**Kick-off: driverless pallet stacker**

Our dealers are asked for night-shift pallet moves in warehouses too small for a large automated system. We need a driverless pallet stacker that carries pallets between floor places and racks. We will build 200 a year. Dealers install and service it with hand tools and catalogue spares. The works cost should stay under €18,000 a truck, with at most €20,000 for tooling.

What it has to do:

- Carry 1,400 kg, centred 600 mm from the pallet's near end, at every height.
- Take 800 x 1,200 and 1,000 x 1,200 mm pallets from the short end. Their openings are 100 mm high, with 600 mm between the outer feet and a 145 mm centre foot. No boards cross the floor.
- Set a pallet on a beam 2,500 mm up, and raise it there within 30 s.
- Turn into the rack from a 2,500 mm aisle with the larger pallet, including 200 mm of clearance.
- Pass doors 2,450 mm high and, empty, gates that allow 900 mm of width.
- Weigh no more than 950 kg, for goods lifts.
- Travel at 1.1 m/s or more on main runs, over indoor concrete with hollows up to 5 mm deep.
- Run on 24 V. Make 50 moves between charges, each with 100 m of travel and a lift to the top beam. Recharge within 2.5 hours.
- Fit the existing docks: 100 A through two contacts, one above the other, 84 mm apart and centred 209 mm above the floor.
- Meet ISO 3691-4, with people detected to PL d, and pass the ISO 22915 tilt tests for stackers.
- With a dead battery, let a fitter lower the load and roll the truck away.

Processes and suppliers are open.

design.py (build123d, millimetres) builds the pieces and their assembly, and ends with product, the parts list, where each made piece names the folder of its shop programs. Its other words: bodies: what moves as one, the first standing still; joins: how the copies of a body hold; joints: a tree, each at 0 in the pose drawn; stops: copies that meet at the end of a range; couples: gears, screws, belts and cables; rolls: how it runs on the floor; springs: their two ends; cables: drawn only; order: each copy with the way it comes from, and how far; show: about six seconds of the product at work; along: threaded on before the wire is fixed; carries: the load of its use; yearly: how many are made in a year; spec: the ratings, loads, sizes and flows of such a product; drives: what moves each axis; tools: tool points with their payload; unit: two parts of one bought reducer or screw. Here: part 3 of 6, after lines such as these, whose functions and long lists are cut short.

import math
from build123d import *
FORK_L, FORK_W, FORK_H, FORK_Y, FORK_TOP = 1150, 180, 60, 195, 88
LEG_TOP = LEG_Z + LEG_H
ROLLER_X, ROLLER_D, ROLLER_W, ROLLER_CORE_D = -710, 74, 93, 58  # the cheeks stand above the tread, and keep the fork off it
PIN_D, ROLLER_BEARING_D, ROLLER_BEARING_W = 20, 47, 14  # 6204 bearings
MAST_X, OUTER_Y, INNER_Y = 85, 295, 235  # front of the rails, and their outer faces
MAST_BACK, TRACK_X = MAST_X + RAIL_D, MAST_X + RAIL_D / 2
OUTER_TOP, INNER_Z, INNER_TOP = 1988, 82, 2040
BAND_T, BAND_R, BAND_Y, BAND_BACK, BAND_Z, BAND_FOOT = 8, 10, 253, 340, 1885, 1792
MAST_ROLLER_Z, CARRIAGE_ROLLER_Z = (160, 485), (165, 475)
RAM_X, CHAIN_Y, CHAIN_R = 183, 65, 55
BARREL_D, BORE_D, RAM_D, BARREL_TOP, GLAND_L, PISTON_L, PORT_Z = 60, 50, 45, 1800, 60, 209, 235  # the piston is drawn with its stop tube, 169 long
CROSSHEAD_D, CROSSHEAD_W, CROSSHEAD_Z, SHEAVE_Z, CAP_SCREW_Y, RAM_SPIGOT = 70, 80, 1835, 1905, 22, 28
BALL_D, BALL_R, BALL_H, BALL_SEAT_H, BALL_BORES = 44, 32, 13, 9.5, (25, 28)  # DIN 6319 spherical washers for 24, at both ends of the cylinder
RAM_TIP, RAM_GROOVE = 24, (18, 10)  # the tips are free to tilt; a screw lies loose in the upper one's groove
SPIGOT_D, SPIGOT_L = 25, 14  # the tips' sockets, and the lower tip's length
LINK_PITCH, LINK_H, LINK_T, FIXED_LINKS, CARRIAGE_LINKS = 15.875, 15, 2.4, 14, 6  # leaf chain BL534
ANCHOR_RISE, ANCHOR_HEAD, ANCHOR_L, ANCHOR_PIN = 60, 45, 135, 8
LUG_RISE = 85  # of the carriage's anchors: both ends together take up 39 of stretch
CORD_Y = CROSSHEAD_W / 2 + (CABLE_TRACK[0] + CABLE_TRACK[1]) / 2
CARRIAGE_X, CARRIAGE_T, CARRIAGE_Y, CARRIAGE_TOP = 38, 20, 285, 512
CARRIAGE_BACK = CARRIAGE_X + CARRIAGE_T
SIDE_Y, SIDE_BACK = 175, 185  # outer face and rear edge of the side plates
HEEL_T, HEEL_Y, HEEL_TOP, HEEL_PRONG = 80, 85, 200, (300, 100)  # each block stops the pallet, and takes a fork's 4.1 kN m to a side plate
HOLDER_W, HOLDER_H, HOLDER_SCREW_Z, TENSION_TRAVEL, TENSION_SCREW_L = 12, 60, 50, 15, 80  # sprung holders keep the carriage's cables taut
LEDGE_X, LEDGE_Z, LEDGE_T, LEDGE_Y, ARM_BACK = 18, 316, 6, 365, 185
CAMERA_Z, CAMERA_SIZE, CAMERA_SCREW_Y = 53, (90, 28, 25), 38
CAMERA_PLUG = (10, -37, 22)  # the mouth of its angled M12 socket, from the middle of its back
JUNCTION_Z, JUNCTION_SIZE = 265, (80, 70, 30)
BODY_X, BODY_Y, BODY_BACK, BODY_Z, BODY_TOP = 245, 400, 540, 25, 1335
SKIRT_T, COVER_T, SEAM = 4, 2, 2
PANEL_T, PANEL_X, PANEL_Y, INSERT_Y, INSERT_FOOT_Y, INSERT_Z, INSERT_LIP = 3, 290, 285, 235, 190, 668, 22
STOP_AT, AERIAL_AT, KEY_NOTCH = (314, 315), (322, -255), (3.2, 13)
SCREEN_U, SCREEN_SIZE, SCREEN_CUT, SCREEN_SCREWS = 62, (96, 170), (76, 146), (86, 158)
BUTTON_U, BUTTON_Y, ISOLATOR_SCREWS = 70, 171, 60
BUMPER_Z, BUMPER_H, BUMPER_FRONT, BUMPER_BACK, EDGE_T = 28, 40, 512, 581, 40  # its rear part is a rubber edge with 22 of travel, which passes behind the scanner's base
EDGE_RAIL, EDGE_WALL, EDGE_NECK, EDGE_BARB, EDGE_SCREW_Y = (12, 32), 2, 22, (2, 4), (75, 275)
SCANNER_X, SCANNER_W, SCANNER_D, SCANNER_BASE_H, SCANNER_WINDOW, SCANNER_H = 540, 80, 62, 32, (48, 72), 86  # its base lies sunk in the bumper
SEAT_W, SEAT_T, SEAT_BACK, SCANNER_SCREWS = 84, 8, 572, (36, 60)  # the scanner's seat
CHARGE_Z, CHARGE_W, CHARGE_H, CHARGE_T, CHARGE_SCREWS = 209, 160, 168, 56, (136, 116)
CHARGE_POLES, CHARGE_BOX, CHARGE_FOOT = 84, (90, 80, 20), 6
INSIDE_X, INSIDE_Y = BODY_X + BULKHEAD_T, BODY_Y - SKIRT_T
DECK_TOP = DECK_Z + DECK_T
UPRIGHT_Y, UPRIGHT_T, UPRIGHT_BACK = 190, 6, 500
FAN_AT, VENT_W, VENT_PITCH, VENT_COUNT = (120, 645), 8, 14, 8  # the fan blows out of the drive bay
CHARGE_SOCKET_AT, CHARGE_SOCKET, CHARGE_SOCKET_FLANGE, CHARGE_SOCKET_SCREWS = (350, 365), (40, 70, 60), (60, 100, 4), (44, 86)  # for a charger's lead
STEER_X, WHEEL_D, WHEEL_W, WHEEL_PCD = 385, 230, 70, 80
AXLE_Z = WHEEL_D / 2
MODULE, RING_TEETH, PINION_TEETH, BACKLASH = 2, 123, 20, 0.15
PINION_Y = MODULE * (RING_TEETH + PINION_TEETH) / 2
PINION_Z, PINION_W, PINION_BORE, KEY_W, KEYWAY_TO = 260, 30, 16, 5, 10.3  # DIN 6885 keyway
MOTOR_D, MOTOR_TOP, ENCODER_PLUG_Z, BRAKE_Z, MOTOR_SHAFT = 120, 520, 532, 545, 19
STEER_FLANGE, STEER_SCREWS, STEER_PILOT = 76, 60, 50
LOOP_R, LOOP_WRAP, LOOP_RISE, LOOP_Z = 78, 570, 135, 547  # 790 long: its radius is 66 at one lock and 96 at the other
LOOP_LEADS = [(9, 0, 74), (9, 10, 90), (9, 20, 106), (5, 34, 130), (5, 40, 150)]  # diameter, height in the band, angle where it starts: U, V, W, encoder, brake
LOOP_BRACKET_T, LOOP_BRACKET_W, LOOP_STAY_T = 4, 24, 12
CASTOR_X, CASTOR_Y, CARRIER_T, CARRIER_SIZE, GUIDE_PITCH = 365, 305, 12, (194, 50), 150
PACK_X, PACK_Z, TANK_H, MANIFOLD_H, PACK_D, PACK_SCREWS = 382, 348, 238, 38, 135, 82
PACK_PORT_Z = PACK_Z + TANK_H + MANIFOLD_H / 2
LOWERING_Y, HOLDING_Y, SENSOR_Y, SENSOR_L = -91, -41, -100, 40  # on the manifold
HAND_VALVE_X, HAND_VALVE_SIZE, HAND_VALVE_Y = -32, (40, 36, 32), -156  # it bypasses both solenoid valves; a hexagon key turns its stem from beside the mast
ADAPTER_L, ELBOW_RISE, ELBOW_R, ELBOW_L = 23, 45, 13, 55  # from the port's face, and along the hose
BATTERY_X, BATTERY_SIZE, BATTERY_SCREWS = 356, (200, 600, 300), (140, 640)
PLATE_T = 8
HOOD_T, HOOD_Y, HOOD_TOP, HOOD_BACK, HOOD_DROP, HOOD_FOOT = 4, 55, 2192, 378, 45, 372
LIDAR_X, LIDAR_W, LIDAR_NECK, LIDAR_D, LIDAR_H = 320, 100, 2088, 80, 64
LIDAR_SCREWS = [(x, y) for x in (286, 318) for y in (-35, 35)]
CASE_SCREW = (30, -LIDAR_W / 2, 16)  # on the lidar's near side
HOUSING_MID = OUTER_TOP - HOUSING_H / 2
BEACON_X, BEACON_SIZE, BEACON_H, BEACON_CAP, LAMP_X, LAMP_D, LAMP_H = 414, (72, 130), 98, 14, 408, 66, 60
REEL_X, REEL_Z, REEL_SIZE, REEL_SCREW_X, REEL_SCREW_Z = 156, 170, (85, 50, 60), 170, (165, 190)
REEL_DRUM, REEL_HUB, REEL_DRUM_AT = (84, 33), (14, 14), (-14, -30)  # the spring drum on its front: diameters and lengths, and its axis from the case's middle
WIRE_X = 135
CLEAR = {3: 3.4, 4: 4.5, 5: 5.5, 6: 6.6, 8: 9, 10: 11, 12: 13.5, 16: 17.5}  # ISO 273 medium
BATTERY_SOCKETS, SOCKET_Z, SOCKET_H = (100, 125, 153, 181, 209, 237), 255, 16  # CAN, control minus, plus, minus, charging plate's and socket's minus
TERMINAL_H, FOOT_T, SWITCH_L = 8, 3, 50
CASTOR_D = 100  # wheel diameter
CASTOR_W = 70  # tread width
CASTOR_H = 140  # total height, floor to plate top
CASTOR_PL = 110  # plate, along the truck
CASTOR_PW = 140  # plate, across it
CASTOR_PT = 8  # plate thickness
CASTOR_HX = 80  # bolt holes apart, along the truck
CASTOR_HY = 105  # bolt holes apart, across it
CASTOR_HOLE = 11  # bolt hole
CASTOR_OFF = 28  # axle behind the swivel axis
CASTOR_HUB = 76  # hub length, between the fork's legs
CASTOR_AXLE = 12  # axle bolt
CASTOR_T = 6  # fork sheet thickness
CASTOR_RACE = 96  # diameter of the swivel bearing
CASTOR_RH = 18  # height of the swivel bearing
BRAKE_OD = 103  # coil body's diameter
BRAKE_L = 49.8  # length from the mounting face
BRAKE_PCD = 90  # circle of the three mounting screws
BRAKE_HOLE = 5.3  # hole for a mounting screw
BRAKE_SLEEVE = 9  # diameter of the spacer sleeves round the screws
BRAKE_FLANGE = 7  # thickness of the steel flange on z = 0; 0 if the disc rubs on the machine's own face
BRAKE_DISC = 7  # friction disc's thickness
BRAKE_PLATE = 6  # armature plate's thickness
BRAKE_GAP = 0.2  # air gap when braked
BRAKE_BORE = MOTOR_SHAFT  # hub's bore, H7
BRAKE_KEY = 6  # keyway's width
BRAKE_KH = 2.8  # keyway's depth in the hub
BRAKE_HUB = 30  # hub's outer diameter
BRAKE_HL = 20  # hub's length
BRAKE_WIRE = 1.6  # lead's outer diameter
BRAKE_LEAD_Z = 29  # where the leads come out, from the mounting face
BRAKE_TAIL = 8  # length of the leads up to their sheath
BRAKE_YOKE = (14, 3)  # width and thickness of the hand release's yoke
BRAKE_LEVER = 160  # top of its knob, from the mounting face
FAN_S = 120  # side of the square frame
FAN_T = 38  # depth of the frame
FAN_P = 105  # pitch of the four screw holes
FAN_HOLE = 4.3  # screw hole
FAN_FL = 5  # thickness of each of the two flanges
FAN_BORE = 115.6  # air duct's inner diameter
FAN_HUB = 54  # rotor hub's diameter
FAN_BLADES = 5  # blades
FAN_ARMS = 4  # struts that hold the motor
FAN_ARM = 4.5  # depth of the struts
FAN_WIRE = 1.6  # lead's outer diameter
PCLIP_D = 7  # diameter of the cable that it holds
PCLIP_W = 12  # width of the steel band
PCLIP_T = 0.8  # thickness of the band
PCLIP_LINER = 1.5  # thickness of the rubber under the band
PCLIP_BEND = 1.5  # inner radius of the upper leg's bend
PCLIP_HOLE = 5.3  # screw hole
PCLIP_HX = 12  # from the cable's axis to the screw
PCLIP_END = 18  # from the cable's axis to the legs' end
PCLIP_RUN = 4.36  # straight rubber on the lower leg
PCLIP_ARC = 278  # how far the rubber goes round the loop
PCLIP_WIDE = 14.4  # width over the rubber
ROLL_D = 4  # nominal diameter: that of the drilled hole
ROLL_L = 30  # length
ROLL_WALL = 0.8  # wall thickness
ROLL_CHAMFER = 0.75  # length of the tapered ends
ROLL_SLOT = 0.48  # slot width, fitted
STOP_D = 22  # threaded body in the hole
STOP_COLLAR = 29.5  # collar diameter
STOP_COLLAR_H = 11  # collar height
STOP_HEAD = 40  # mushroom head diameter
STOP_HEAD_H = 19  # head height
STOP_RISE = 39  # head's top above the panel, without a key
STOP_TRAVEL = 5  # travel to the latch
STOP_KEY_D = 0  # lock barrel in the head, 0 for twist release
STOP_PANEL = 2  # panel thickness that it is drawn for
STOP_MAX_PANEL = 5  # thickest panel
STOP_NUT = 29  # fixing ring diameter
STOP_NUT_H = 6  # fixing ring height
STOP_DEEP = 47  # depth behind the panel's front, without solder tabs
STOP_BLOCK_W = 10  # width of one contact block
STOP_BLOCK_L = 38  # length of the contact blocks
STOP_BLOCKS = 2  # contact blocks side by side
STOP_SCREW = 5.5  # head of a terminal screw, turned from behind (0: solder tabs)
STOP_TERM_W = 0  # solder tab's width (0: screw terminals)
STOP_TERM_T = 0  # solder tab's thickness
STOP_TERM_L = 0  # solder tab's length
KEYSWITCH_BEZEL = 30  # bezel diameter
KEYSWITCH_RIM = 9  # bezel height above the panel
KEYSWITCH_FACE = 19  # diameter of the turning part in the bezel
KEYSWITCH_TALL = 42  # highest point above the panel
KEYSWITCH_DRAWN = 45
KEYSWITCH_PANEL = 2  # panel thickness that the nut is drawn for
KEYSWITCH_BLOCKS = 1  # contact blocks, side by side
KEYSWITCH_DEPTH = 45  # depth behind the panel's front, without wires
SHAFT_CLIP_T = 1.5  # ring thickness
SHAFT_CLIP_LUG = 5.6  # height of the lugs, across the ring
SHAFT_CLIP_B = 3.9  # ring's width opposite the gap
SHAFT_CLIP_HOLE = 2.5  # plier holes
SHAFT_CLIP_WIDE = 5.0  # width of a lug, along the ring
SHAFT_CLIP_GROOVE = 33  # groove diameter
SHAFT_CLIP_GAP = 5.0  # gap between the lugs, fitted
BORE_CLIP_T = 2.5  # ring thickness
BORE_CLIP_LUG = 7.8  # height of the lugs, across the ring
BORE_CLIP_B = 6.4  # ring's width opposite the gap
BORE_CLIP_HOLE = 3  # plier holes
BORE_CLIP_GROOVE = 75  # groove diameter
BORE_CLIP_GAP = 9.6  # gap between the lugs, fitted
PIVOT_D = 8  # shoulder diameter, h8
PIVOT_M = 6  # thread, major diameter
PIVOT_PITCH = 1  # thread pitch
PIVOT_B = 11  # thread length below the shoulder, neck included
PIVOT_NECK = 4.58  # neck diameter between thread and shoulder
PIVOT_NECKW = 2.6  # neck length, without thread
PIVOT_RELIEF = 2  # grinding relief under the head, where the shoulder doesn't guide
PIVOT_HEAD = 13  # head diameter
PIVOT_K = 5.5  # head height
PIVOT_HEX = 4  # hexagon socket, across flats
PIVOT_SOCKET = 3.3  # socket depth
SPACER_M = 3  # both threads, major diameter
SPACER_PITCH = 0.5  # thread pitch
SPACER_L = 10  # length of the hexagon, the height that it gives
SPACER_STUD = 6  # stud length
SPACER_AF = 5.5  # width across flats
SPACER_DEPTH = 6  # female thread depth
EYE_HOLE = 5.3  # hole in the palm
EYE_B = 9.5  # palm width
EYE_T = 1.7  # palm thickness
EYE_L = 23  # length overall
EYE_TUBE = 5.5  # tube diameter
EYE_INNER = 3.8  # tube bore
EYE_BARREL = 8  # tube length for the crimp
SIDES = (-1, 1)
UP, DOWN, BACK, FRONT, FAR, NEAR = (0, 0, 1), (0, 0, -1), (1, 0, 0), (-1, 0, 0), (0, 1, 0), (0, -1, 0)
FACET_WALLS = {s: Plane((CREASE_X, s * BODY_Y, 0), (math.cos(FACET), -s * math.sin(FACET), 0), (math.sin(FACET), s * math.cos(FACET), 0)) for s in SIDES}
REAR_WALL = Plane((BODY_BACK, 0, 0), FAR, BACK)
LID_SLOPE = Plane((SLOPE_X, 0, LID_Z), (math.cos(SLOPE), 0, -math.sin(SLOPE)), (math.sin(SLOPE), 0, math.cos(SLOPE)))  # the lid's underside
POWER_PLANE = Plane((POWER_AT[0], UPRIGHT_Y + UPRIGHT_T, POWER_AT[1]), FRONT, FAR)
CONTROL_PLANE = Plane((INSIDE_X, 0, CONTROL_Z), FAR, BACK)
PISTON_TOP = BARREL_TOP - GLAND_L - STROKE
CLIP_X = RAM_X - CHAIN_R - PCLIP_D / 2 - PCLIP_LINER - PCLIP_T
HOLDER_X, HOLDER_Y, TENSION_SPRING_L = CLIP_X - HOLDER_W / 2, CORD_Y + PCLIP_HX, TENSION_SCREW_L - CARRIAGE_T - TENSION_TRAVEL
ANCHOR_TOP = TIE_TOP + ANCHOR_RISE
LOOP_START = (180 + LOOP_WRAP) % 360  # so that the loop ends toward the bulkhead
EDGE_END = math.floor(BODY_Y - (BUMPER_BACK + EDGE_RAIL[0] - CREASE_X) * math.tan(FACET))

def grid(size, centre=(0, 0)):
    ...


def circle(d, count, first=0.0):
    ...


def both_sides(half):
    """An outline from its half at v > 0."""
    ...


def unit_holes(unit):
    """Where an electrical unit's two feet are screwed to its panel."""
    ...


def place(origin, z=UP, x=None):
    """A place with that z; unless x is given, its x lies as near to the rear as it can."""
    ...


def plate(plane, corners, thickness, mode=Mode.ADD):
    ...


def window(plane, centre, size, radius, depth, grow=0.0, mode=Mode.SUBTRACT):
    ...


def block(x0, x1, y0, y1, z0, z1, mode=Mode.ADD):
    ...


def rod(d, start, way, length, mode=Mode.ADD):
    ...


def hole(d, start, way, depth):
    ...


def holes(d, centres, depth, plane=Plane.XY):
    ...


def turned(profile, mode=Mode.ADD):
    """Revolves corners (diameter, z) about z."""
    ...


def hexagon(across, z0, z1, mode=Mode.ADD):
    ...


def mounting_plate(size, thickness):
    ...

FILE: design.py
def steering_motor():
    with BuildPart() as case:
        mounting_plate((STEER_FLANGE, STEER_FLANGE), 8)
        turned([(22.1, -4), (STEER_PILOT, -4), (STEER_PILOT, 0), (64, 0), (64, 80), (56, 84), (56, 96), (62, 96), (62, 185), (54, 188), (54, 215), (0, 215), (0, 20.1), (22.1, 20.1)])
        hole(22.1, (0, 0, 0), UP, 20)
        holes(CLEAR[6], grid((STEER_SCREWS, STEER_SCREWS)), 8)
    return case.part


def steering_shaft():
    shoulder, end = PINION_Z + PINION_W - DECK_TOP, PINION_Z + 0.5 - DECK_TOP
    with BuildPart() as shaft:
        turned([(6, end), (PINION_BORE - 0.03, end), (PINION_BORE - 0.03, shoulder), (22, shoulder), (22, 20), (0, 20), (0, end + 18), (6, end + 18)])
        block(5, KEYWAY_TO - 0.3, -KEY_W / 2 + 0.02, KEY_W / 2 - 0.02, end + 2, shoulder - 2)  # its key, DIN 6885 5 x 5 h9
    return shaft.part


# ---- Bought: lift and hydraulics
def cylinder_barrel():
    foot, floor, gland = LEG_TOP + BALL_H, PISTON_TOP - PISTON_L, BARREL_TOP - GLAND_L
    with BuildPart() as barrel:
        turned([(0, LEG_TOP - SPIGOT_L), (RAM_TIP, LEG_TOP - SPIGOT_L), (RAM_TIP, foot), (BARREL_D, foot), (BARREL_D, BARREL_TOP - 3), (BARREL_D - 6, BARREL_TOP), (RAM_D + 0.1, BARREL_TOP), (RAM_D + 0.1, gland), (BORE_D, gland), (BORE_D, floor), (36, floor), (36, PORT_Z - 10), (0, PORT_Z - 10)])
        rod(28, (0, -22, PORT_Z), NEAR, 20)
        hole(16.7, (0, -42, PORT_Z), FAR, 14)  # G 3/8, with the burst valve behind it
        hole(8, (0, -42, PORT_Z), FAR, 42)
        hole(8, (0, 0, LEG_TOP - SPIGOT_L), UP, 24)
    return barrel.part


def cylinder_ram():
    low, shoulder, top = PISTON_TOP - PISTON_L, CROSSHEAD_Z - BALL_H, CROSSHEAD_Z + RAM_SPIGOT
    start, end = (CROSSHEAD_Z + (RAM_SPIGOT + s * RAM_GROOVE[1]) / 2 for s in SIDES)
    with BuildPart() as ram:
        turned([(0, low), (BORE_D - 0.1, low), (BORE_D - 0.1, PISTON_TOP), (RAM_D, PISTON_TOP), (RAM_D, shoulder), (RAM_TIP, shoulder), (RAM_TIP, top - 1), (RAM_TIP - 2, top), (0, top)])
        turned([(RAM_GROOVE[0], start), (RAM_D, start), (RAM_D, end), (RAM_GROOVE[0], end)], Mode.SUBTRACT)
    return ram.part


def ball_ring(bore, high, mode):
    """One ring of a spherical washer, on either side of the ball."""
    with BuildPart() as part:
        turned([(bore, 0), (BALL_D, 0), (BALL_D, high), (bore, high)])
        with Locations((0, 0, BALL_H - 2 + math.sqrt(BALL_R**2 - BALL_D**2 / 4))):
            Sphere(BALL_R, mode=mode)
    return part.part


def port_adapter():
    with BuildPart() as adapter:  # G 3/8 to G 1/4, ISO 228
        hexagon(22, 0, ADAPTER_L - 11)
        rod(16.7, (0, 0, 0), DOWN, 12)
        rod(13.2, (0, 0, 0), UP, ADAPTER_L)
        hole(5, (0, 0, -12), UP, ADAPTER_L + 12)
    return adapter.part


def hose_end():
    """A swivel nut on the adapter, an elbow toward +x and the hose's ferrule."""
    knee = ELBOW_RISE - ELBOW_R
    with BuildPart() as end:
        hexagon(19, ADAPTER_L - 9, knee - 2)
        rod(10, (0, 0, ADAPTER_L), UP, knee - ADAPTER_L)
        with BuildSketch(Plane.XY.offset(knee)):
            Circle(5)
            Circle(2.5, mode=Mode.SUBTRACT)
        revolve(axis=Axis((ELBOW_R, 0, knee), FAR), revolution_arc=90)
        rod(10, (ELBOW_R, 0, ELBOW_RISE), BACK, ELBOW_L - ELBOW_R)
        rod(20, (ELBOW_L, 0, ELBOW_RISE), FRONT, 30)
        hole(13.2, (0, 0, 0), UP, ADAPTER_L)
        hole(5, (0, 0, 0), UP, knee)
        hole(5, (ELBOW_R, 0, ELBOW_RISE), BACK, ELBOW_L)
    return end.part


def chain_anchor():
    with BuildPart() as anchor:
        plate(Plane.XZ.offset(-11), [(-12, 0, 7), (-12, 12 - ANCHOR_HEAD), (-8, -ANCHOR_HEAD), (8, -ANCHOR_HEAD), (12, 12 - ANCHOR_HEAD), (12, 0, 7)], 22)
        rod(16, (0, 0, -ANCHOR_HEAD), DOWN, ANCHOR_L - ANCHOR_HEAD)
        block(-12, 12, -2.5 * LINK_T - 0.1, 2.5 * LINK_T + 0.1, -ANCHOR_PIN - 10, 0, Mode.SUBTRACT)
        hole(6, (0, -11, -ANCHOR_PIN), FAR, 22)
    return anchor.part


def leaf_chain(links):
    """The links next to an anchor, which never reach the sheave; the rest of each chain is among the cables."""
    with BuildPart() as chain:
        for k in range(links):
            for layer in (-3, -1, 1, 3) if k % 2 else (-2, 0, 2):
                with BuildSketch(Plane.XZ.offset(layer * LINK_T)):
                    with Locations((0, (k + 0.5) * LINK_PITCH - ANCHOR_PIN)):
                        SlotCenterToCenter(LINK_PITCH, LINK_H, rotation=90)
                extrude(amount=LINK_T / 2 - 0.05, both=True)
        for k in range(links + 1):
            rod(6, (0, -10.5, k * LINK_PITCH - ANCHOR_PIN), FAR, 21)
    return chain.part


def pack_manifold():
    with BuildPart() as manifold:
        block(-65, 65, -PACK_D, 0, TANK_H, TANK_H + MANIFOLD_H)
        axis = TANK_H + MANIFOLD_H / 2
        holes(10, [(s * PACK_SCREWS / 2, axis) for s in SIDES], 20, Plane.XZ)
        holes(16.7, [(0, axis)], 14, Plane.XZ)  # G 3/8
        holes(8, [(0, axis)], 40, Plane.XZ)
        rod(22, (-65, -45, axis), FRONT, 32)  # relief valve
        hole(13.2, (-65, SENSOR_Y, axis), BACK, 14)  # G 1/4 gauge port, on the cylinder's side of the valves
    return manifold.part


def pack_tank():
    with BuildPart() as tank:
        block(-120, 120, 2 - PACK_D, -2, 0, TANK_H - 30)
        fillet(tank.edges(), 14)
        rod(120, (0, -PACK_D / 2, TANK_H - 30), UP, 30)
        rod(32, (129, -PACK_D / 2, TANK_H - 90), UP, 82)  # filler and breather, behind the valves
    return tank.part


def pack_motor():
    foot = TANK_H + MANIFOLD_H
    with BuildPart() as motor:
        rod(114, (0, -PACK_D / 2, foot), UP, 170)
        fillet(motor.edges().sort_by(Axis.Z)[-1], 8)
        block(-105, -50, -PACK_D / 2 - 28, -PACK_D / 2 + 28, foot + 35, foot + 90)  # starter contactor
    return motor.part


def pack_valve(y):
    with BuildPart() as coil_case:
        block(65, 112, y - 19, y + 19, TANK_H + 1, TANK_H + MANIFOLD_H - 1)
        fillet(coil_case.edges().filter_by(Axis.X), 5)
    return coil_case.part


def hand_valve():
    end = (BODY_X - PACK_X, HAND_VALVE_Y, PACK_PORT_Z - PACK_Z)
    with BuildPart() as valve:
        with Locations((HAND_VALVE_X, -PACK_D - HAND_VALVE_SIZE[1] / 2, end[2])):
            Box(*HAND_VALVE_SIZE)
        rod(12, end, BACK, HAND_VALVE_X - end[0])
        plate(Plane(end, FAR, BACK), circle(6 / math.cos(math.pi / 6), 6), 8, Mode.SUBTRACT)  # for a 6 mm key, ISO 2936
    return valve.part


def pressure_sensor():
    with BuildPart() as sensor:
        hexagon(19, 0, 8)
        turned([(0, -12), (13.2, -12), (13.2, 0), (18, 0), (18, SENSOR_L - 10), (12, SENSOR_L - 10), (12, SENSOR_L), (0, SENSOR_L)])
    return sensor.part


# ---- Bought: electrics and sensors
def battery():
    d, w, h = BATTERY_SIZE
    with BuildPart() as case:
        plate(Plane.XY, both_sides([(-d / 2, w / 2, 8), (d / 2, w / 2, 8)]), h)
        block(10 - d / 2, d / 2 - 10, -w / 2 - 35, w / 2 + 35, 0, 4)
        holes(CLEAR[8], grid(BATTERY_SCREWS), 4)
        block(d / 2, d / 2 + SOCKET_H, BATTERY_SOCKETS[0] - 15, BATTERY_SOCKETS[-1] + 15, SOCKET_Z - 25, SOCKET_Z + 25)  # sockets
    return case.part


def electrical_unit(unit, studs=(), plugs=(), ribs=0):
    _, (w, h, depth) = unit
    with BuildPart() as case:
        mounting_plate((w, h), FOOT_T)
        mounting_plate((w, h - 24), depth)
        holes(CLEAR[4], unit_holes(((0, 0), (w, h, depth))), FOOT_T)
        for k in range(ribs):
            v = (k - (ribs - 1) / 2) * 9
            block(-w / 2, w / 2, v - 2, v + 2, depth - 8, depth, Mode.SUBTRACT)
        for u, v in studs:
            rod(12, (u, v, depth), UP, TERMINAL_H)
        for u, v in plugs:
            block(u - 8, u + 8, v - 6, v + 6, depth, depth + TERMINAL_H)
    return case.part


def barrel_switch(length):
    with BuildPart() as switch:  # M12 x 1, its face on z = 0
        turned([(0, 0), (12, 0), (12, length - 8), (9, length - 8), (9, length), (0, length)])
    return switch.part


def pallet_camera():
    with BuildPart() as camera:
        mounting_plate(CAMERA_SIZE[:2], CAMERA_SIZE[2])
        holes(CLEAR[4], [(s * CAMERA_SCREW_Y, CARRIAGE_T / 2) for s in SIDES], CAMERA_SIZE[1], Plane.XZ.offset(-CAMERA_SIZE[1] / 2))
        holes(12, [(u, 0) for u in (-30, 0, 30)], 1, Plane.XY.offset(CAMERA_SIZE[2] - 1))  # lenses
        out, y, up = CAMERA_PLUG
        rod(12, (y, 0, 0), DOWN, out)
        rod(14, (y, 8, -out), NEAR, up + 8)
    return camera.part


def lidar_base():
    with BuildPart() as base:
        plate(Plane.XY, both_sides([(-LIDAR_W / 2, LIDAR_W / 2, 10), (LIDAR_W / 2, LIDAR_W / 2, 10)]), LIDAR_NECK - OUTER_TOP - HOOD_T)
        chamfer(base.edges().group_by(Axis.Z)[-1], 4)
        holes(5, [(x - LIDAR_X, y) for x, y in LIDAR_SCREWS], 10)
        hole(5, CASE_SCREW, FAR, 12)
    return base.part


def puck(d, z0, z1, edge):
    with BuildPart() as part:
        turned([(0, z0), (d, z0), (d, z1, edge), (0, z1)])
    return part.part


def panel_base(d, high, neck, reach):
    """What stands on a panel, with a threaded neck through it."""
    with BuildPart() as base:
        turned([(0, -reach), (neck, -reach), (neck, 0), (d, 0), (d, high - 1), (d - 2, high), (0, high)])
    return base.part


def beacon_base():
    with BuildPart() as base:
        with BuildSketch():
            SlotOverall(*BEACON_SIZE[::-1], rotation=90)
        extrude(amount=10)
        rod(22, (0, 0, 0), DOWN, 14)
    return base.part


def beacon_lens():
    with BuildPart() as lens:
        with BuildSketch(Plane.XY.offset(10)):
            SlotOverall(BEACON_SIZE[1] - 3, BEACON_SIZE[0] - 3, rotation=90)
        extrude(amount=BEACON_H - BEACON_CAP - 10)
    return lens.part


def beacon_cap():
    with BuildPart() as cap:
        with BuildSketch(Plane.XY.offset(BEACON_H - BEACON_CAP)):
            SlotOverall(*BEACON_SIZE[::-1], rotation=90)
        extrude(amount=BEACON_CAP)
        fillet(cap.edges().group_by(Axis.Z)[-1], 10)
    return cap.part


def aerial():
    with BuildPart() as whip:
        turned([(0, -16), (12, -16), (12, 0), (18, 0), (18, 10), (10, 14), (10, 30), (15, 55), (15, 160, 5), (0, 160)])
    return whip.part


def touch_screen():
    with BuildPart() as screen:
        mounting_plate(SCREEN_SIZE, 8)
        mounting_plate(SCREEN_CUT, -35)
        window(Plane.XY.offset(7.5), (0, 0), (SCREEN_CUT[0] - 4, SCREEN_CUT[1] - 10), 2, 1)
        holes(3, grid(SCREEN_SCREWS), 6.5)
    return screen.part


def isolator_body():
    under = -COVER_T - PANEL_T
    with BuildPart() as body:
        block(-29, 29, -38, 38, under - 80, under)
        rod(20, (0, 0, under), UP, 10 - under)
        rod(8, (0, 0, 10), UP, 12)
        holes(5, [(0, s * ISOLATOR_SCREWS / 2) for s in SIDES], 10, Plane.XY.offset(under - 10))
    return body.part


def isolator_knob():
    with BuildPart() as knob:
        turned([(0, 25), (8, 25), (8, 10), (55, 10), (55, 32, 14), (0, 32)])
    return knob.part


def charging_strip():
    with BuildPart(mode=Mode.PRIVATE) as strip:
        block(-52, 52, -14, 14, CHARGE_T - 4, CHARGE_T + 0.5)
        for s in SIDES:  # studs that anchor it in the insulator
            rod(8, (30 * s, 0, 4), UP, CHARGE_T - 8)
            rod(14, (30 * s, 0, 4), UP, 3)
    return strip.part


def charging_plate():
    with BuildPart() as body:
        plate(Plane.XY, both_sides([(-CHARGE_W / 2, CHARGE_H / 2, 14), (CHARGE_W / 2, CHARGE_H / 2, 14)]), CHARGE_T)
        chamfer(body.edges().group_by(Axis.Z)[-1], 3)
        mounting_plate(CHARGE_BOX[:2], -CHARGE_BOX[2])  # terminals
        strip = charging_strip()
        with Locations(*((0, s * CHARGE_POLES / 2) for s in SIDES)):
            add(strip, mode=Mode.SUBTRACT)
        holes(CLEAR[4], grid(CHARGE_SCREWS), CHARGE_T)
        holes(8, grid(CHARGE_SCREWS), CHARGE_T, Plane.XY.offset(CHARGE_FOOT))
    return body.part


def charging_socket():
    (*body, depth), (*flange, lip) = CHARGE_SOCKET, CHARGE_SOCKET_FLANGE
    with BuildPart() as socket:
        mounting_plate(body, depth)
        mounting_plate(flange, -lip)
        mounting_plate(body, -lip - 5)  # its sprung lid
        holes(CLEAR[4], grid(CHARGE_SOCKET_SCREWS), lip, Plane.XY.offset(-lip))
    return socket.part


def scanner_base():
    with BuildPart() as base:
        mounting_plate((SCANNER_W, SCANNER_W), SCANNER_BASE_H)
        rod(SCANNER_D, (0, 0, 0), UP, SCANNER_WINDOW[0])
        holes(5, grid(SCANNER_SCREWS), 10)
    return base.part


def edge_rail():
    """It bridges the gap between the bumper's halves, where the scanner stands."""
    (deep, high), t, neck = EDGE_RAIL, EDGE_WALL, EDGE_NECK / 2
    half = [(0, high / 2), (deep, high / 2), (deep, neck), (deep - t, neck), (deep - t, high / 2 - t), (t, high / 2 - t)]
    with BuildPart() as channel:
        plate(Plane.XZ.offset(-EDGE_END), both_sides(half), 2 * EDGE_END)
        holes(CLEAR[5], [(s * y, 0) for s in SIDES for y in EDGE_SCREW_Y], t, Plane.YZ)
    return channel.part


def safety_edge():
    deep, neck, (barb, lead) = EDGE_RAIL[0], EDGE_NECK / 2, EDGE_BARB
    catch = deep - EDGE_WALL
    half = [(catch - lead, neck - 1), (catch, neck + barb), (catch, neck), (deep, neck), (deep, BUMPER_H / 2), (EDGE_T, BUMPER_H / 2, 8)]
    with BuildPart() as edge:  # its switching and overtravel chambers are drawn solid
        plate(Plane.XZ.offset(-EDGE_END), both_sides(half), 2 * EDGE_END)
        for s in SIDES:  # mitred in line with the facets
            split(bisect_by=Plane((deep, s * EDGE_END, 0), z_dir=-FACET_WALLS[s].z_dir))
    return edge.part


def height_encoder():
    length, width, high = REEL_SIZE
    with BuildPart() as reel:
        Box(length, width, high)
        fillet(reel.edges().filter_by(Axis.Z), 6)
        rod(12, (WIRE_X - REEL_X, 0, high / 2), UP, 8)
        rod(REEL_DRUM[0], (-length / 2, *REEL_DRUM_AT), FRONT, REEL_DRUM[1])
        fillet(reel.edges().sort_by(Axis.X)[0], 5)
        rod(REEL_HUB[0], (-length / 2, *REEL_DRUM_AT), FRONT, REEL_DRUM[1] + REEL_HUB[1])
        holes(CLEAR[5], [(REEL_SCREW_X - REEL_X, z - REEL_Z) for z in REEL_SCREW_Z], width, Plane.XZ.offset(-width / 2))
    return reel.part


def wire_end():
    with BuildPart() as end:
        hexagon(8, 0, 4)
        turned([(0, -LEDGE_T), (5, -LEDGE_T), (5, 4), (3, 14), (0, 14)])
    return end.part


# ---- Bought: catalogue units
def make_castor_plate():
    with BuildPart() as plate:
        with Locations((0, 0, -CASTOR_PT / 2)):
            Box(CASTOR_PL, CASTOR_PW, CASTOR_PT)
        fillet(plate.edges().filter_by(Axis.Z), 2.5 * CASTOR_PT)
        with GridLocations(CASTOR_HX, CASTOR_HY, 2, 2):
            Hole(CASTOR_HOLE / 2)
        with Locations((0, 0, -CASTOR_PT)):  # upper ball race
            Cone(0.36 * CASTOR_RACE, 0.46 * CASTOR_RACE, 0.45 * CASTOR_RH, rotation=(180, 0, 0), align=(Align.CENTER, Align.CENTER, Align.MIN))
        floor = CASTOR_PT + CASTOR_RH + CASTOR_T
        with Locations((0, 0, -floor / 2 - 0.2)):  # king pin, riveted under the fork
            Cylinder(CASTOR_AXLE / 2 + 1, floor)
        with Locations((0, 0, -floor - 0.2)):
            Cone(0.8 * CASTOR_AXLE + 1, 0.6 * CASTOR_AXLE, 0.3 * CASTOR_AXLE, rotation=(180, 0, 0), align=(Align.CENTER, Align.CENTER, Align.MIN))
        Cylinder(0.8 * CASTOR_AXLE, CASTOR_PT, mode=Mode.SUBTRACT)  # the pin's head lies sunk in the plate
    return plate.part


def make_castor_fork():
    top, axle = -CASTOR_PT - CASTOR_RH, CASTOR_D / 2 - CASTOR_H
    with BuildPart() as fork:
        with BuildSketch(Plane.YZ):  # bent sheet: a crown and two legs
            with Locations((0, top - CASTOR_H)):
                RectangleRounded(CASTOR_HUB + 2 * CASTOR_T, 2 * CASTOR_H, 2.5 * CASTOR_T)
                RectangleRounded(CASTOR_HUB, 2 * CASTOR_H - 2 * CASTOR_T, 1.5 * CASTOR_T, mode=Mode.SUBTRACT)
        extrude(amount=2 * CASTOR_D, both=True)
        with BuildSketch(Plane.XZ):  # outline from the side
            with Locations((-CASTOR_OFF, axle)):
                Circle(1.3 * CASTOR_AXLE)
            with Locations((0, top - CASTOR_RH / 2)):
                Rectangle(CASTOR_RACE, CASTOR_RH)
            make_hull()
        extrude(amount=CASTOR_D, both=True, mode=Mode.INTERSECT)
        with Locations((0, 0, top)):  # lower ball race
            Cone(CASTOR_RACE / 2, 0.46 * CASTOR_RACE, 0.5 * CASTOR_RH, align=(Align.CENTER, Align.CENTER, Align.MIN))
        with Locations((0, 0, top)):
            Cylinder(CASTOR_AXLE / 2 + 1.1, 3 * CASTOR_RH, mode=Mode.SUBTRACT)
        with Locations(Location((-CASTOR_OFF, 0, axle), (90, 0, 0))):
            Cylinder(CASTOR_AXLE / 2, CASTOR_HUB + 2 * CASTOR_T + 1.6 * CASTOR_AXLE)
        for side in (-1, 1):  # bolt head and nut
            with BuildSketch(Plane((-CASTOR_OFF, side * (CASTOR_HUB / 2 + CASTOR_T), axle), (1, 0, 0), (0, side, 0))):
                RegularPolygon(0.8 * CASTOR_AXLE, 6, major_radius=False)
            extrude(amount=0.65 * CASTOR_AXLE)
    return fork.part


def make_castor_wheel():
    with BuildPart() as wheel:
        with Locations(Location((-CASTOR_OFF, 0, CASTOR_D / 2 - CASTOR_H), (90, 0, 0))):
            Cylinder(CASTOR_D / 2, CASTOR_W)
        fillet(wheel.edges().filter_by(GeomType.CIRCLE), 0.16 * CASTOR_W)
        for side in (-1, 1):
            with Locations(Location((-CASTOR_OFF, side * CASTOR_W / 2, CASTOR_D / 2 - CASTOR_H), (90, 0, 0))):
                Cylinder(0.38 * CASTOR_D, 0.06 * CASTOR_W, mode=Mode.SUBTRACT)  # the rim lies in from the tread
                Cylinder(0.33 * CASTOR_D, 0.6 * CASTOR_W, mode=Mode.SUBTRACT)
        with Locations(Location((-CASTOR_OFF, 0, CASTOR_D / 2 - CASTOR_H), (90, 0, 0))):
            Cylinder(0.9 * CASTOR_AXLE + 2, CASTOR_HUB - 0.4)
            Cylinder(CASTOR_AXLE / 2 + 0.1, 2 * CASTOR_HUB, mode=Mode.SUBTRACT)
    return wheel.part


def brake_helper(d, low, high):
    """Upright round bars where the three screws pass."""
    with BuildPart() as bars:
        with Locations(*[(BRAKE_PCD / 2 * math.cos(math.radians(a)), BRAKE_PCD / 2 * math.sin(math.radians(a)), (low + high) / 2) for a in (90, 210, 330)]):
            Cylinder(d / 2, high - low)
    return bars.part


def make_brake_body():
    low = BRAKE_FLANGE + BRAKE_DISC + BRAKE_PLATE + BRAKE_GAP
    with BuildPart() as body:
        with Locations((0, 0, (low + BRAKE_L) / 2)):
            Cylinder(BRAKE_OD / 2, BRAKE_L - low)
        chamfer(body.edges().group_by(Axis.Z)[-1], 0.01 * BRAKE_OD)
        with Locations((0, 0, BRAKE_L)):
            Cylinder(BRAKE_PCD * 0.36, 1.6, mode=Mode.SUBTRACT)  # shallow recess on the back
        add(brake_helper(BRAKE_SLEEVE, 0, low + 1))
        if BRAKE_FLANGE:
            with Locations((0, 0, BRAKE_FLANGE / 2)):
                Cylinder(BRAKE_OD / 2, BRAKE_FLANGE)
        with Locations((0, 0, BRAKE_L / 2)):
            Cylinder(BRAKE_HUB / 2 + 0.5, BRAKE_L, mode=Mode.SUBTRACT)
        add(brake_helper(BRAKE_HOLE, 0, BRAKE_L), mode=Mode.SUBTRACT)
        with Locations((0, -BRAKE_OD / 2, BRAKE_LEAD_Z)):
            Box(2 * BRAKE_WIRE + 1, 6, BRAKE_WIRE + 1, mode=Mode.SUBTRACT)  # where the leads come out
    return body.part


def make_brake_plate():
    low = BRAKE_FLANGE + BRAKE_DISC
    with BuildPart() as plate:
        with Locations((0, 0, low + BRAKE_PLATE / 2)):
            Cylinder(BRAKE_OD / 2 - 0.5, BRAKE_PLATE)
            Cylinder(BRAKE_HUB / 2 + 0.5, BRAKE_PLATE, mode=Mode.SUBTRACT)
        add(brake_helper(BRAKE_SLEEVE + 0.4, low, low + BRAKE_PLATE), mode=Mode.SUBTRACT)  # it slides on the sleeves
    return plate.part


def make_brake_rotor():
    with BuildPart() as rotor:
        with Locations((0, 0, BRAKE_FLANGE + BRAKE_DISC / 2)):
            Cylinder((BRAKE_PCD - BRAKE_SLEEVE) / 2 - 1, BRAKE_DISC)
        with Locations((0, 0, BRAKE_FLANGE + BRAKE_HL / 2)):
            Cylinder(BRAKE_HUB / 2, BRAKE_HL)
            Cylinder(BRAKE_BORE / 2, BRAKE_HL, mode=Mode.SUBTRACT)
            Box(BRAKE_KEY, BRAKE_BORE / 2 + BRAKE_KH, BRAKE_HL, align=(Align.CENTER, Align.MIN, Align.CENTER), mode=Mode.SUBTRACT)
    return rotor.part


def make_brake_leads():
    with BuildPart() as leads:  # the coil's pair; the release switch's pair beside it is left out
        for s in SIDES:
            rod(BRAKE_WIRE, (0.55 * s * BRAKE_WIRE, -BRAKE_OD / 2 - BRAKE_TAIL, BRAKE_LEAD_Z), FAR, BRAKE_TAIL + 2.8)
    return leads.part


def brake_release():
    """A yoke on the coil body, which draws the armature back when its lever is pulled over, and latches there."""
    (w, t), r, pivot = BRAKE_YOKE, BRAKE_OD / 2 + 0.5, BRAKE_L - 16
    half = [(r, BRAKE_L + t, t), (r, pivot - 8), (r + t, pivot - 8), (r + t, BRAKE_L + 2 * t, 2 * t)]
    with BuildPart() as release:
        plate(Plane.YZ.offset(-w / 2), [*half, *((-c[0], *c[1:]) for c in reversed(half))], w)
        for s in SIDES:
            rod(6, (0, s * BRAKE_OD / 2, pivot), (0, s, 0), t)
        turned([(0, BRAKE_L + t), (8, BRAKE_L + t), (8, BRAKE_LEVER - 24), (24, BRAKE_LEVER - 24, 7), (24, BRAKE_LEVER, 9), (0, BRAKE_LEVER)])
    return release.part


def make_stop_body():
    with BuildPart() as body:
        Cylinder(STOP_COLLAR / 2, STOP_COLLAR_H, align=(Align.CENTER, Align.CENTER, Align.MIN))
        fillet(body.edges().group_by(Axis.Z)[-1], 1.2)
        Cylinder(STOP_D / 2, STOP_MAX_PANEL + STOP_NUT_H + 2, rotation=(180, 0, 0), align=(Align.CENTER, Align.CENTER, Align.MIN))
        with Locations((0, 0, STOP_COLLAR_H)):
            Cylinder(0.41 * STOP_D + 0.15, 2 * STOP_TRAVEL + 2, mode=Mode.SUBTRACT)  # the head's stem slides here
    return body.part


def make_stop_head():
    with BuildPart() as head:
        with Locations((0, 0, STOP_RISE - STOP_HEAD_H / 2)):
            Cylinder(STOP_HEAD / 2, STOP_HEAD_H)
        fillet(head.edges().group_by(Axis.Z)[-1], 0.5 * STOP_HEAD_H)
        fillet(head.edges().group_by(Axis.Z)[0], 1.5)
        with Locations((0, 0, STOP_COLLAR_H - 0.8)):
            Cylinder(0.41 * STOP_D, STOP_RISE - STOP_COLLAR_H - 2, align=(Align.CENTER, Align.CENTER, Align.MIN))
        if STOP_KEY_D:
            with Locations((0, 0, STOP_RISE - 1)):
                Cylinder(STOP_KEY_D / 2, 5, align=(Align.CENTER, Align.CENTER, Align.MIN))
            with Locations((0, 0, STOP_RISE + 4)):
                Box(2, 0.55 * STOP_KEY_D, 6, mode=Mode.SUBTRACT)  # keyway
        else:
            with BuildSketch(Plane.XY.offset(STOP_RISE)):  # arrows that show the way to turn
                for a in (0, 120, 240):
                    SlotArc(CenterArc((0, 0), 0.19 * STOP_HEAD, a, 60), 0.035 * STOP_HEAD)
                    with Locations(Location((0.19 * STOP_HEAD * math.cos(math.radians(a)), 0.19 * STOP_HEAD * math.sin(math.radians(a)), 0), (0, 0, a + 30))):
                        RegularPolygon(0.07 * STOP_HEAD, 3)
            extrude(amount=-0.7, mode=Mode.SUBTRACT)
    return head.part


def make_stop_nut():
    with BuildPart() as nut:
        with Locations((0, 0, -STOP_PANEL - STOP_NUT_H / 2)):
            Cylinder(STOP_NUT / 2, STOP_NUT_H)
            with PolarLocations(STOP_NUT / 2, 12):
                Cylinder(0.05 * STOP_NUT, STOP_NUT_H, mode=Mode.SUBTRACT)
            Cylinder(STOP_D / 2, STOP_NUT_H, mode=Mode.SUBTRACT)
    return nut.part


def make_stop_contacts():
    top = -STOP_MAX_PANEL - STOP_NUT_H - 2
    with BuildPart() as contacts:
        with Locations((0, 0, top - 3)):
            Box(STOP_COLLAR, STOP_COLLAR, 6)  # coupling on the body's end
        fillet(contacts.edges().filter_by(Axis.Z), 2)
        with Locations((0, 0, (top - 6 - STOP_DEEP) / 2)):
            with GridLocations(STOP_BLOCK_W, 0, STOP_BLOCKS, 1):
                Box(STOP_BLOCK_W - 0.3, STOP_BLOCK_L, STOP_DEEP + top - 6)
        if STOP_SCREW:
            with GridLocations(STOP_BLOCK_W, STOP_BLOCK_L, STOP_BLOCKS, 2):
                with Locations((0, 0, 8 - STOP_DEEP)):
                    Box(4.5, 12, 4.5, mode=Mode.SUBTRACT)  # the wire goes in at the block's end
            with GridLocations(STOP_BLOCK_W, STOP_BLOCK_L - 10, STOP_BLOCKS, 2):
                with Locations((0, 0, -STOP_DEEP)):
                    Cylinder(STOP_SCREW / 2 + 0.5, 6, mode=Mode.SUBTRACT)
                with Locations((0, 0, 2.2 - STOP_DEEP)):
                    Cylinder(STOP_SCREW / 2, 2.4)  # terminal screw, sunk
                with Locations((0, 0, 1 - STOP_DEEP)):
                    Box(STOP_SCREW, 1, 1.6, mode=Mode.SUBTRACT)
        else:
            with Locations((0, 0, -STOP_DEEP - STOP_TERM_L / 2)):
                with GridLocations(STOP_BLOCK_W, STOP_BLOCK_L - 1.6 * STOP_TERM_W, STOP_BLOCKS, 2):
                    Box(STOP_TERM_W, STOP_TERM_T, STOP_TERM_L)
    return contacts.part


def make_keyswitch_head():
    with BuildPart() as head:
        with Locations((0, 0, KEYSWITCH_RIM / 2)):
            Cylinder(KEYSWITCH_BEZEL / 2, KEYSWITCH_RIM)
        chamfer(head.edges().group_by(Axis.Z)[-1], 1.5)
        with Locations((0, 0, -8)):
            Cylinder(11, 16)  # M22 barrel through the panel
        with Locations((0, 11.5, -0.4 * KEYSWITCH_PANEL)):
            Box(3, 2.4, 0.8 * KEYSWITCH_PANEL)  # lug that sits in the hole's notch
        with Locations((0, 0, KEYSWITCH_RIM / 2 + 1)):
            Cylinder(KEYSWITCH_FACE / 2 + 0.15, KEYSWITCH_RIM - 2, mode=Mode.SUBTRACT)  # pocket for the turning part
        with Locations((0, 0, -9)):
            Cylinder(8, 14, mode=Mode.SUBTRACT)
    return head.part


def make_keyswitch_nut():
    with BuildPart() as nut:
        with Locations((0, 0, -KEYSWITCH_PANEL - 2.5)):
            Cylinder(14.3, 5)
            Cylinder(11, 5, mode=Mode.SUBTRACT)
            with PolarLocations(14.6, 12):
                Cylinder(1.2, 5, mode=Mode.SUBTRACT)  # grips for the ring spanner
    return nut.part


def make_keyswitch_lock():
    with BuildPart() as lock:
        with Locations((0, 0, KEYSWITCH_RIM / 2 + 1.75)):
            Cylinder(KEYSWITCH_FACE / 2, KEYSWITCH_RIM - 0.5)
        chamfer(lock.edges().group_by(Axis.Z)[-1], 0.6)
        with Locations((0, 0, (KEYSWITCH_RIM + KEYSWITCH_TALL) / 2 - 6)):
            Box(2, 8, KEYSWITCH_TALL - KEYSWITCH_RIM - 12)  # the key's blade
        with BuildSketch(Plane.YZ):
            with Locations((0, KEYSWITCH_TALL - 10)):
                RectangleRounded(24, 20, 7)
            with Locations((0, KEYSWITCH_TALL - 5)):
                Circle(2.5, mode=Mode.SUBTRACT)  # for a key ring
        extrude(amount=1, both=True)
    return lock.part.rotate(Axis.Z, KEYSWITCH_DRAWN)


def make_keyswitch_contacts():
    deep = KEYSWITCH_DEPTH - 20
    with BuildPart() as block:
        with Locations((0, 0, -16)):
            Box(30, 34, 8)  # carrier, clamped on the barrel
        with Locations((0, 0, -14)):
            Cylinder(11.05, 4, mode=Mode.SUBTRACT)
        with Locations((0, 0, -20 - deep / 2)):
            with GridLocations(20, 1, KEYSWITCH_BLOCKS, 1):
                Box(9.8, 40, deep)
        with Locations((0, 0, -KEYSWITCH_DEPTH)):
            with GridLocations(20, 30, KEYSWITCH_BLOCKS, 2):
                Cylinder(3.3, 8, mode=Mode.SUBTRACT)
        with Locations((0, 0, -KEYSWITCH_DEPTH + 3)):
            with GridLocations(20, 30, KEYSWITCH_BLOCKS, 2):
                Cylinder(2.9, 2)  # terminal screws
                with Locations((0, 0, -1)):
                    Box(5, 0.8, 1.2, mode=Mode.SUBTRACT)
        with Locations((0, 0, -KEYSWITCH_DEPTH + 8)):
            with GridLocations(20, 40, KEYSWITCH_BLOCKS, 2):
                Box(5, 8, 4, mode=Mode.SUBTRACT)  # wire entries
    return block.part


def make_shaft_clip_ring():
    inner = SHAFT_CLIP_GROOVE / 2  # it sits on the groove's floor
    across = SHAFT_CLIP_GAP / 2 + SHAFT_CLIP_WIDE / 2  # from the middle to a plier hole
    with BuildPart() as ring:
        with BuildSketch() as flat:
            with Locations((0, 0.2 * SHAFT_CLIP_B)):
                Circle(inner + 0.8 * SHAFT_CLIP_B)  # off centre: the ring thins towards its lugs
            with Locations((-across, -0.6 * inner), (across, -0.6 * inner)):
                Rectangle(SHAFT_CLIP_WIDE, inner + SHAFT_CLIP_LUG, align=(Align.CENTER, Align.MAX))
            Circle(inner + SHAFT_CLIP_LUG, mode=Mode.INTERSECT)
            Circle(inner, mode=Mode.SUBTRACT)
            Rectangle(SHAFT_CLIP_GAP, inner + 2 * SHAFT_CLIP_LUG, align=(Align.CENTER, Align.MAX), mode=Mode.SUBTRACT)
            fillet(flat.vertices(), 0.15 * SHAFT_CLIP_B)
            down = math.sqrt((inner + SHAFT_CLIP_LUG - SHAFT_CLIP_HOLE) ** 2 - across**2)
            with Locations((-across, -down), (across, -down)):
                Circle(SHAFT_CLIP_HOLE / 2, mode=Mode.SUBTRACT)  # for the pliers
        extrude(amount=SHAFT_CLIP_T)
    return ring.part


def make_bore_clip_ring():
    outer = BORE_CLIP_GROOVE / 2  # it presses on the groove's floor
    reach, across = outer - BORE_CLIP_LUG + BORE_CLIP_HOLE, BORE_CLIP_GAP / 2 + BORE_CLIP_HOLE  # a plier hole from the middle of the ring, and of the gap
    turn = math.asin(across / reach)
    with BuildPart() as ring:
        with BuildSketch() as flat:
            Circle(outer + BORE_CLIP_B)
            with Locations((0, -0.2 * BORE_CLIP_B)):
                Circle(outer - 0.8 * BORE_CLIP_B, mode=Mode.SUBTRACT)  # off centre: the ring thins towards its lugs
            with Locations(Location((0, 0, 0), (0, 0, math.degrees(turn)))):
                with Locations((-BORE_CLIP_GAP / 4, -outer)):
                    Rectangle(2 * BORE_CLIP_HOLE + BORE_CLIP_GAP / 2, 2 * BORE_CLIP_LUG)
            mirror(about=Plane.YZ)
            Circle(outer, mode=Mode.INTERSECT)
            Rectangle(BORE_CLIP_GAP, 2 * outer, align=(Align.CENTER, Align.MAX), mode=Mode.SUBTRACT)
            fillet(flat.vertices(), 0.2 * BORE_CLIP_B)
            with Locations(*[(side * across, -reach * math.cos(turn)) for side in (-1, 1)]):
                Circle(BORE_CLIP_HOLE / 2, mode=Mode.SUBTRACT)  # for the pliers
        extrude(amount=BORE_CLIP_T)
    return ring.part

def shoulder_screw(length):
    down = (Align.CENTER, Align.CENTER, Align.MAX)
    with BuildPart() as screw:
        with Locations((0, 0, length + PIVOT_K)):
            Cylinder(PIVOT_HEAD / 2, PIVOT_K, align=down)
        chamfer(screw.edges().group_by(Axis.Z)[-1], 0.04 * PIVOT_HEAD)
        with BuildSketch(Plane.XY.offset(length + PIVOT_K)):
            RegularPolygon(PIVOT_HEX / 2, 6, major_radius=False)
        extrude(amount=-PIVOT_SOCKET, mode=Mode.SUBTRACT)
        with Locations((0, 0, length)):
            Cylinder(0.47 * PIVOT_D, PIVOT_RELIEF, align=down)
        with Locations((0, 0, length - PIVOT_RELIEF)):
            Cylinder(PIVOT_D / 2, length - PIVOT_RELIEF, align=down)  # the ground shoulder
        chamfer(screw.edges().group_by(Axis.Z)[0], 0.03 * PIVOT_D)
        Cylinder(PIVOT_NECK / 2, PIVOT_NECKW, align=down)
        with Locations((0, 0, -PIVOT_NECKW)):
            Cylinder(PIVOT_M / 2, PIVOT_B - PIVOT_NECKW, align=down)  # the thread, at its major diameter
        chamfer(screw.edges().group_by(Axis.Z)[0], 0.6 * PIVOT_PITCH)
    return screw.part


def make_spacer_standoff():
    up, down = (Align.CENTER, Align.CENTER, Align.MIN), (Align.CENTER, Align.CENTER, Align.MAX)
    with BuildPart() as standoff:
        Cylinder(0.59 * SPACER_AF, SPACER_L, align=up)
        chamfer(standoff.edges().filter_by(GeomType.CIRCLE), 0.08 * SPACER_AF)  # turned ends, which cut the hexagon's corners
        with BuildSketch():
            RegularPolygon(SPACER_AF / 2, 6, major_radius=False, rotation=30)
        extrude(amount=SPACER_L, mode=Mode.INTERSECT)
        with Locations((0, 0, SPACER_L)):
            Cylinder(SPACER_M / 2, SPACER_DEPTH, align=down, mode=Mode.SUBTRACT)  # female thread, at its major diameter
        Cylinder(SPACER_M / 2 - 0.65 * SPACER_PITCH, 1.5 * SPACER_PITCH, align=down)  # undercut
        with Locations((0, 0, -1.5 * SPACER_PITCH)):
            Cylinder(SPACER_M / 2, SPACER_STUD - 1.5 * SPACER_PITCH, align=down)  # stud
        chamfer(standoff.edges().group_by(Axis.Z)[0], 0.6 * SPACER_PITCH)
    return standoff.part


def make_strap_lug():
    end = EYE_L - EYE_B / 2
    with BuildPart() as lug:
        with BuildSketch():
            Circle(EYE_B / 2)
            with Locations((EYE_B / 4, 0)):
                Rectangle(EYE_B / 2 + 0.2, EYE_B)
            Circle(EYE_HOLE / 2, mode=Mode.SUBTRACT)
        extrude(amount=EYE_T)
        with BuildSketch(Plane.YZ.offset(EYE_B / 2)):  # the flat palm opens into the tube
            with Locations((0, EYE_T / 2)):
                RectangleRounded(EYE_B, EYE_T, 0.2 * EYE_T)
        with BuildSketch(Plane.YZ.offset(end - EYE_BARREL)):
            with Locations((0, EYE_TUBE / 2)):
                RectangleRounded(EYE_TUBE, EYE_TUBE, EYE_TUBE / 2 - 0.02)  # as good as round
        loft()
        with BuildSketch(Plane.YZ.offset(end - EYE_BARREL)):
            with Locations((0, EYE_TUBE / 2)):
                Circle(EYE_TUBE / 2)
        extrude(amount=EYE_BARREL)
        with BuildSketch(Plane.YZ.offset(end)):
            with Locations((0, EYE_TUBE / 2)):
                Circle(EYE_INNER / 2)
        extrude(amount=-EYE_BARREL, mode=Mode.SUBTRACT)
        with Locations((end - EYE_BARREL + 1.3, 0, EYE_TUBE)):
            Cylinder(0.8, EYE_TUBE, mode=Mode.SUBTRACT)  # to see that the wire is home
    return lug.part


def make_fan_frame():
    with BuildPart() as frame:
        with BuildSketch(Plane.XY, Plane.XY.offset(FAN_T - FAN_FL)):
            RectangleRounded(FAN_S, FAN_S, (FAN_S - FAN_P) * 0.42)
        extrude(amount=FAN_FL)
        with Locations((0, 0, FAN_T / 2)):
            Cylinder(FAN_S / 2 - 0.2, FAN_T)
            Cylinder(FAN_BORE / 2, FAN_T, mode=Mode.SUBTRACT)
        with Locations((0, 0, FAN_ARM / 2)):
            Cylinder(FAN_HUB / 2, FAN_ARM)  # motor's base, with the circuit board inside
        reach = (FAN_BORE + 1 - FAN_HUB) / 2 + 1
        for k in range(FAN_ARMS):
            with Locations(Location((0, 0, 0), (0, 0, 360 / FAN_ARMS * k - 90)) * Location((FAN_HUB / 2 - 1 + reach / 2, 0, FAN_ARM / 2))):
                Box(reach, 2 * FAN_WIRE + 1.4, FAN_ARM)
        with Locations(*[(x, y, FAN_T / 2) for x in (-FAN_P / 2, FAN_P / 2) for y in (-FAN_P / 2, FAN_P / 2)]):
            Cylinder(FAN_HOLE / 2, FAN_T, mode=Mode.SUBTRACT)
        with Locations((0, -FAN_HUB / 2 + 1 - FAN_S / 2, FAN_WIRE / 2)):
            Box(2 * FAN_WIRE + 0.1, FAN_S, FAN_WIRE + 0.1, mode=Mode.SUBTRACT)  # the leads' channel, out through the flange
    return frame.part


def make_fan_rotor():
    low, high = FAN_ARM + 0.4, FAN_T - 0.5
    tall, tip = high - low - 0.8, FAN_BORE / 2 - 0.012 * FAN_S - 0.1
    with BuildPart() as blade:
        for r, lean in ((FAN_HUB / 2 - 0.6, 48), (tip + 2, 28)):
            c, s = math.cos(math.radians(lean)), math.sin(math.radians(lean))
            half = tall / s / 2 * 0.94
            with BuildSketch(Plane((r, 0, (low + high) / 2), (0, c, s), (1, 0, 0))):
                with BuildLine():
                    ThreePointArc((-half, 0), (0, half * 0.14 + 0.5 + FAN_S / 150), (half, 0))
                    ThreePointArc((half, 0), (0, half * 0.14), (-half, 0))
                make_face()
        loft()
        with Locations((0, 0, (low + high) / 2)):
            Cylinder(tip, high - low, mode=Mode.INTERSECT)
    with BuildPart() as rotor:
        with Locations((0, 0, (low + high) / 2)):
            Cylinder(FAN_HUB / 2, high - low)
        fillet(rotor.edges().group_by(Axis.Z)[-1], FAN_HUB * 0.04)
        for k in range(FAN_BLADES):
            add(blade.part.rotate(Axis.Z, 360 / FAN_BLADES * k))
    return rotor.part


def make_fan_leads():
    start, end = -FAN_HUB / 2 + 0.9, -FAN_S / 2 - 12  # the first 12 mm of about 300
    with BuildPart() as leads:
        with Locations(*[Location((x, (start + end) / 2, FAN_WIRE / 2), (90, 0, 0)) for x in (-FAN_WIRE / 2, FAN_WIRE / 2)]):
            Cylinder(FAN_WIRE / 2 - 0.02, start - end)
    return leads.part


def make_pclip_band():
    r, b = PCLIP_D / 2 + PCLIP_LINER + PCLIP_T / 2, PCLIP_BEND + PCLIP_T / 2  # to the middle of the band: the loop, the upper leg's bend
    zl, zu = r + PCLIP_T / 2, 1.5 * PCLIP_T + 0.2
    fall = math.asin((zl - zu - b) / (r + b))
    xb = (r + b) * math.cos(fall)
    deg = math.degrees(fall)
    with BuildPart() as band:
        with BuildLine(Plane.XZ) as path:
            Line((PCLIP_END, PCLIP_T / 2), (0, PCLIP_T / 2))
            CenterArc((0, zl), r, -90, -270 - deg)
            CenterArc((xb, zu + b), b, 180 - deg, 90 + deg)
            Line((xb, zu), (PCLIP_END, zu))
        with BuildSketch(Plane(origin=(PCLIP_END, 0, PCLIP_T / 2), x_dir=(0, 1, 0), z_dir=(-1, 0, 0))):
            Rectangle(PCLIP_W, PCLIP_T)
        sweep(path=path.line)
        with Locations((PCLIP_HX, 0)):
            Cylinder(PCLIP_HOLE / 2, 10, mode=Mode.SUBTRACT)
        fillet(band.edges().filter_by(Axis.Z).group_by(Axis.X)[-1], 0.4 * PCLIP_W)  # the legs' rounded ends
    return band.part


def make_pclip_liner():
    r = PCLIP_D / 2 + PCLIP_LINER  # the band's inside
    zl = r + PCLIP_T
    with BuildPart() as liner:
        with BuildSketch(Plane.YZ) as channel:  # a channel that grips the band's edges
            with Locations((0, (PCLIP_T + PCLIP_LINER - 0.8) / 2)):
                Rectangle(PCLIP_WIDE, PCLIP_T + PCLIP_LINER + 0.8)
            with Locations((0, PCLIP_T / 2)):
                Rectangle(PCLIP_W + 0.1, PCLIP_T + 0.1, mode=Mode.SUBTRACT)
            with Locations((0, -0.5)):
                Rectangle(PCLIP_W - 4, 1.2, mode=Mode.SUBTRACT)
        extrude(amount=PCLIP_RUN)
        revolve(channel.sketch, axis=Axis((0, 0, zl), (0, 1, 0)), revolution_arc=PCLIP_ARC)
        split(bisect_by=Plane.XY)  # the screw presses the lips flat on the face below
    return liner.part


def make_roll_pin():
    with BuildPart() as pin:
        with Locations((0, 0, -ROLL_L / 2)):
            Cylinder(ROLL_D / 2, ROLL_L)
            chamfer(pin.edges().filter_by(GeomType.CIRCLE), ROLL_CHAMFER, 0.5 * ROLL_WALL)
            Cylinder(ROLL_D / 2 - ROLL_WALL, ROLL_L, mode=Mode.SUBTRACT)
        with Locations((0, -ROLL_D / 2, -ROLL_L / 2)):
            Box(ROLL_SLOT, ROLL_D, ROLL_L, mode=Mode.SUBTRACT)
    return pin.part


# ---- Places
RING_TURN = 90 + 180 / RING_TEETH  # a gap between teeth faces the pinion
ACROSS = {s: (0, s, 0) for s in SIDES}
MAST_STUBS = [place((TRACK_X, s * y, z), ACROSS[s]) for y, heights in ((INNER_Y, MAST_ROLLER_Z), (SIDE_Y, CARRIAGE_ROLLER_Z)) for s in SIDES for z in heights]
SHEAVE_SEATS = [place((RAM_X, s * CROSSHEAD_W / 2, SHEAVE_Z), ACROSS[s]) for s in SIDES]
ROLLERS = [place((ROLLER_X, s * FORK_Y, ROLLER_D / 2), FAR) for s in SIDES]
ROLLER_SEATS = [at * Pos(0, 0, z) for at in ROLLERS for z in (-ROLLER_W / 2, ROLLER_W / 2 - ROLLER_BEARING_W)]
AXLES = [place(at.position, ACROSS[s]) for at, s in zip(ROLLERS, SIDES)]
CASTORS = [Pos(CASTOR_X, s * CASTOR_Y, CASTOR_H) for s in SIDES]
POSTS = [(CASTOR_X + k * GUIDE_PITCH / 2, s * CASTOR_Y) for s in SIDES for k in SIDES]
DRIVE, WHEEL, STEERING = Pos(STEER_X, 0, 0), place((STEER_X, 0, AXLE_Z), FAR), Pos(STEER_X, PINION_Y, DECK_TOP)
BRAKE, BRAKE_TURN, LOOP = Pos(STEER_X, 0, BRAKE_Z), Rot(0, 0, LOOP_LEADS[4][2] + 90), DRIVE * Rot(0, 0, LOOP_START)
BRAKE_SCREWS = [(*at, BRAKE_L + LOOP_BRACKET_T) for at in circle(BRAKE_PCD, 3, LOOP_START + 180)]  # the first stands on a spacer, the others on the loop's bracket
CLAMPS = [LOOP * Pos(LOOP_R, 0, LOOP_Z), Pos(STEER_X - LOOP_R, 0, LOOP_Z + LOOP_RISE)]
BALLS = [Pos(RAM_X, 0, LEG_TOP), place((RAM_X, 0, CROSSHEAD_Z), DOWN)]
FIXED_ANCHORS = [Pos(RAM_X + CHAIN_R, s * CHAIN_Y, ANCHOR_TOP) for s in SIDES]
LUG_TOP = HEEL_TOP + CARRIAGE_T
LIFT_ANCHORS = [Pos(RAM_X - CHAIN_R, s * CHAIN_Y, LUG_TOP + LUG_RISE) for s in SIDES]
HOLDERS = [Pos(HOLDER_X, s * HOLDER_Y, LUG_TOP + TENSION_TRAVEL) for s in SIDES]
CLIP_Z = LUG_TOP + TENSION_TRAVEL + HOLDER_SCREW_Z
CLIPS = [place((CLIP_X, s * CORD_Y, CLIP_Z), BACK, ACROSS[s]) for s in SIDES]
PACK = Pos(PACK_X, -UPRIGHT_Y - UPRIGHT_T, PACK_Z)
PORTS = [place((RAM_X, -42, PORT_Z), NEAR, UP), place((PACK_X, -UPRIGHT_Y - UPRIGHT_T, PACK_PORT_Z), FAR, FRONT)]
SENSOR = PACK * place((-65, SENSOR_Y, PACK_PORT_Z - PACK_Z), FRONT)
FAN = place((INSIDE_X, *FAN_AT), BACK, DOWN)
POWER_FACE, CONTROL_FACE = POWER_PLANE.offset(PLATE_T), CONTROL_PLANE.offset(PLATE_T)
JUNCTION_FACE, JUNCTION = Plane((CARRIAGE_BACK, 0, JUNCTION_Z), FAR, BACK), ((0, 0), JUNCTION_SIZE)
CONSOLE = LID_SLOPE.offset(COVER_T + PANEL_T)
STOP_BUTTON, KEY_SWITCH = (Pos(STOP_AT[0], s * STOP_AT[1], BODY_TOP) for s in SIDES)
CHARGER = REAR_WALL.location * Pos(0, CHARGE_Z)
HOUSING = Pos(BAND_BACK, 0, HOUSING_MID)
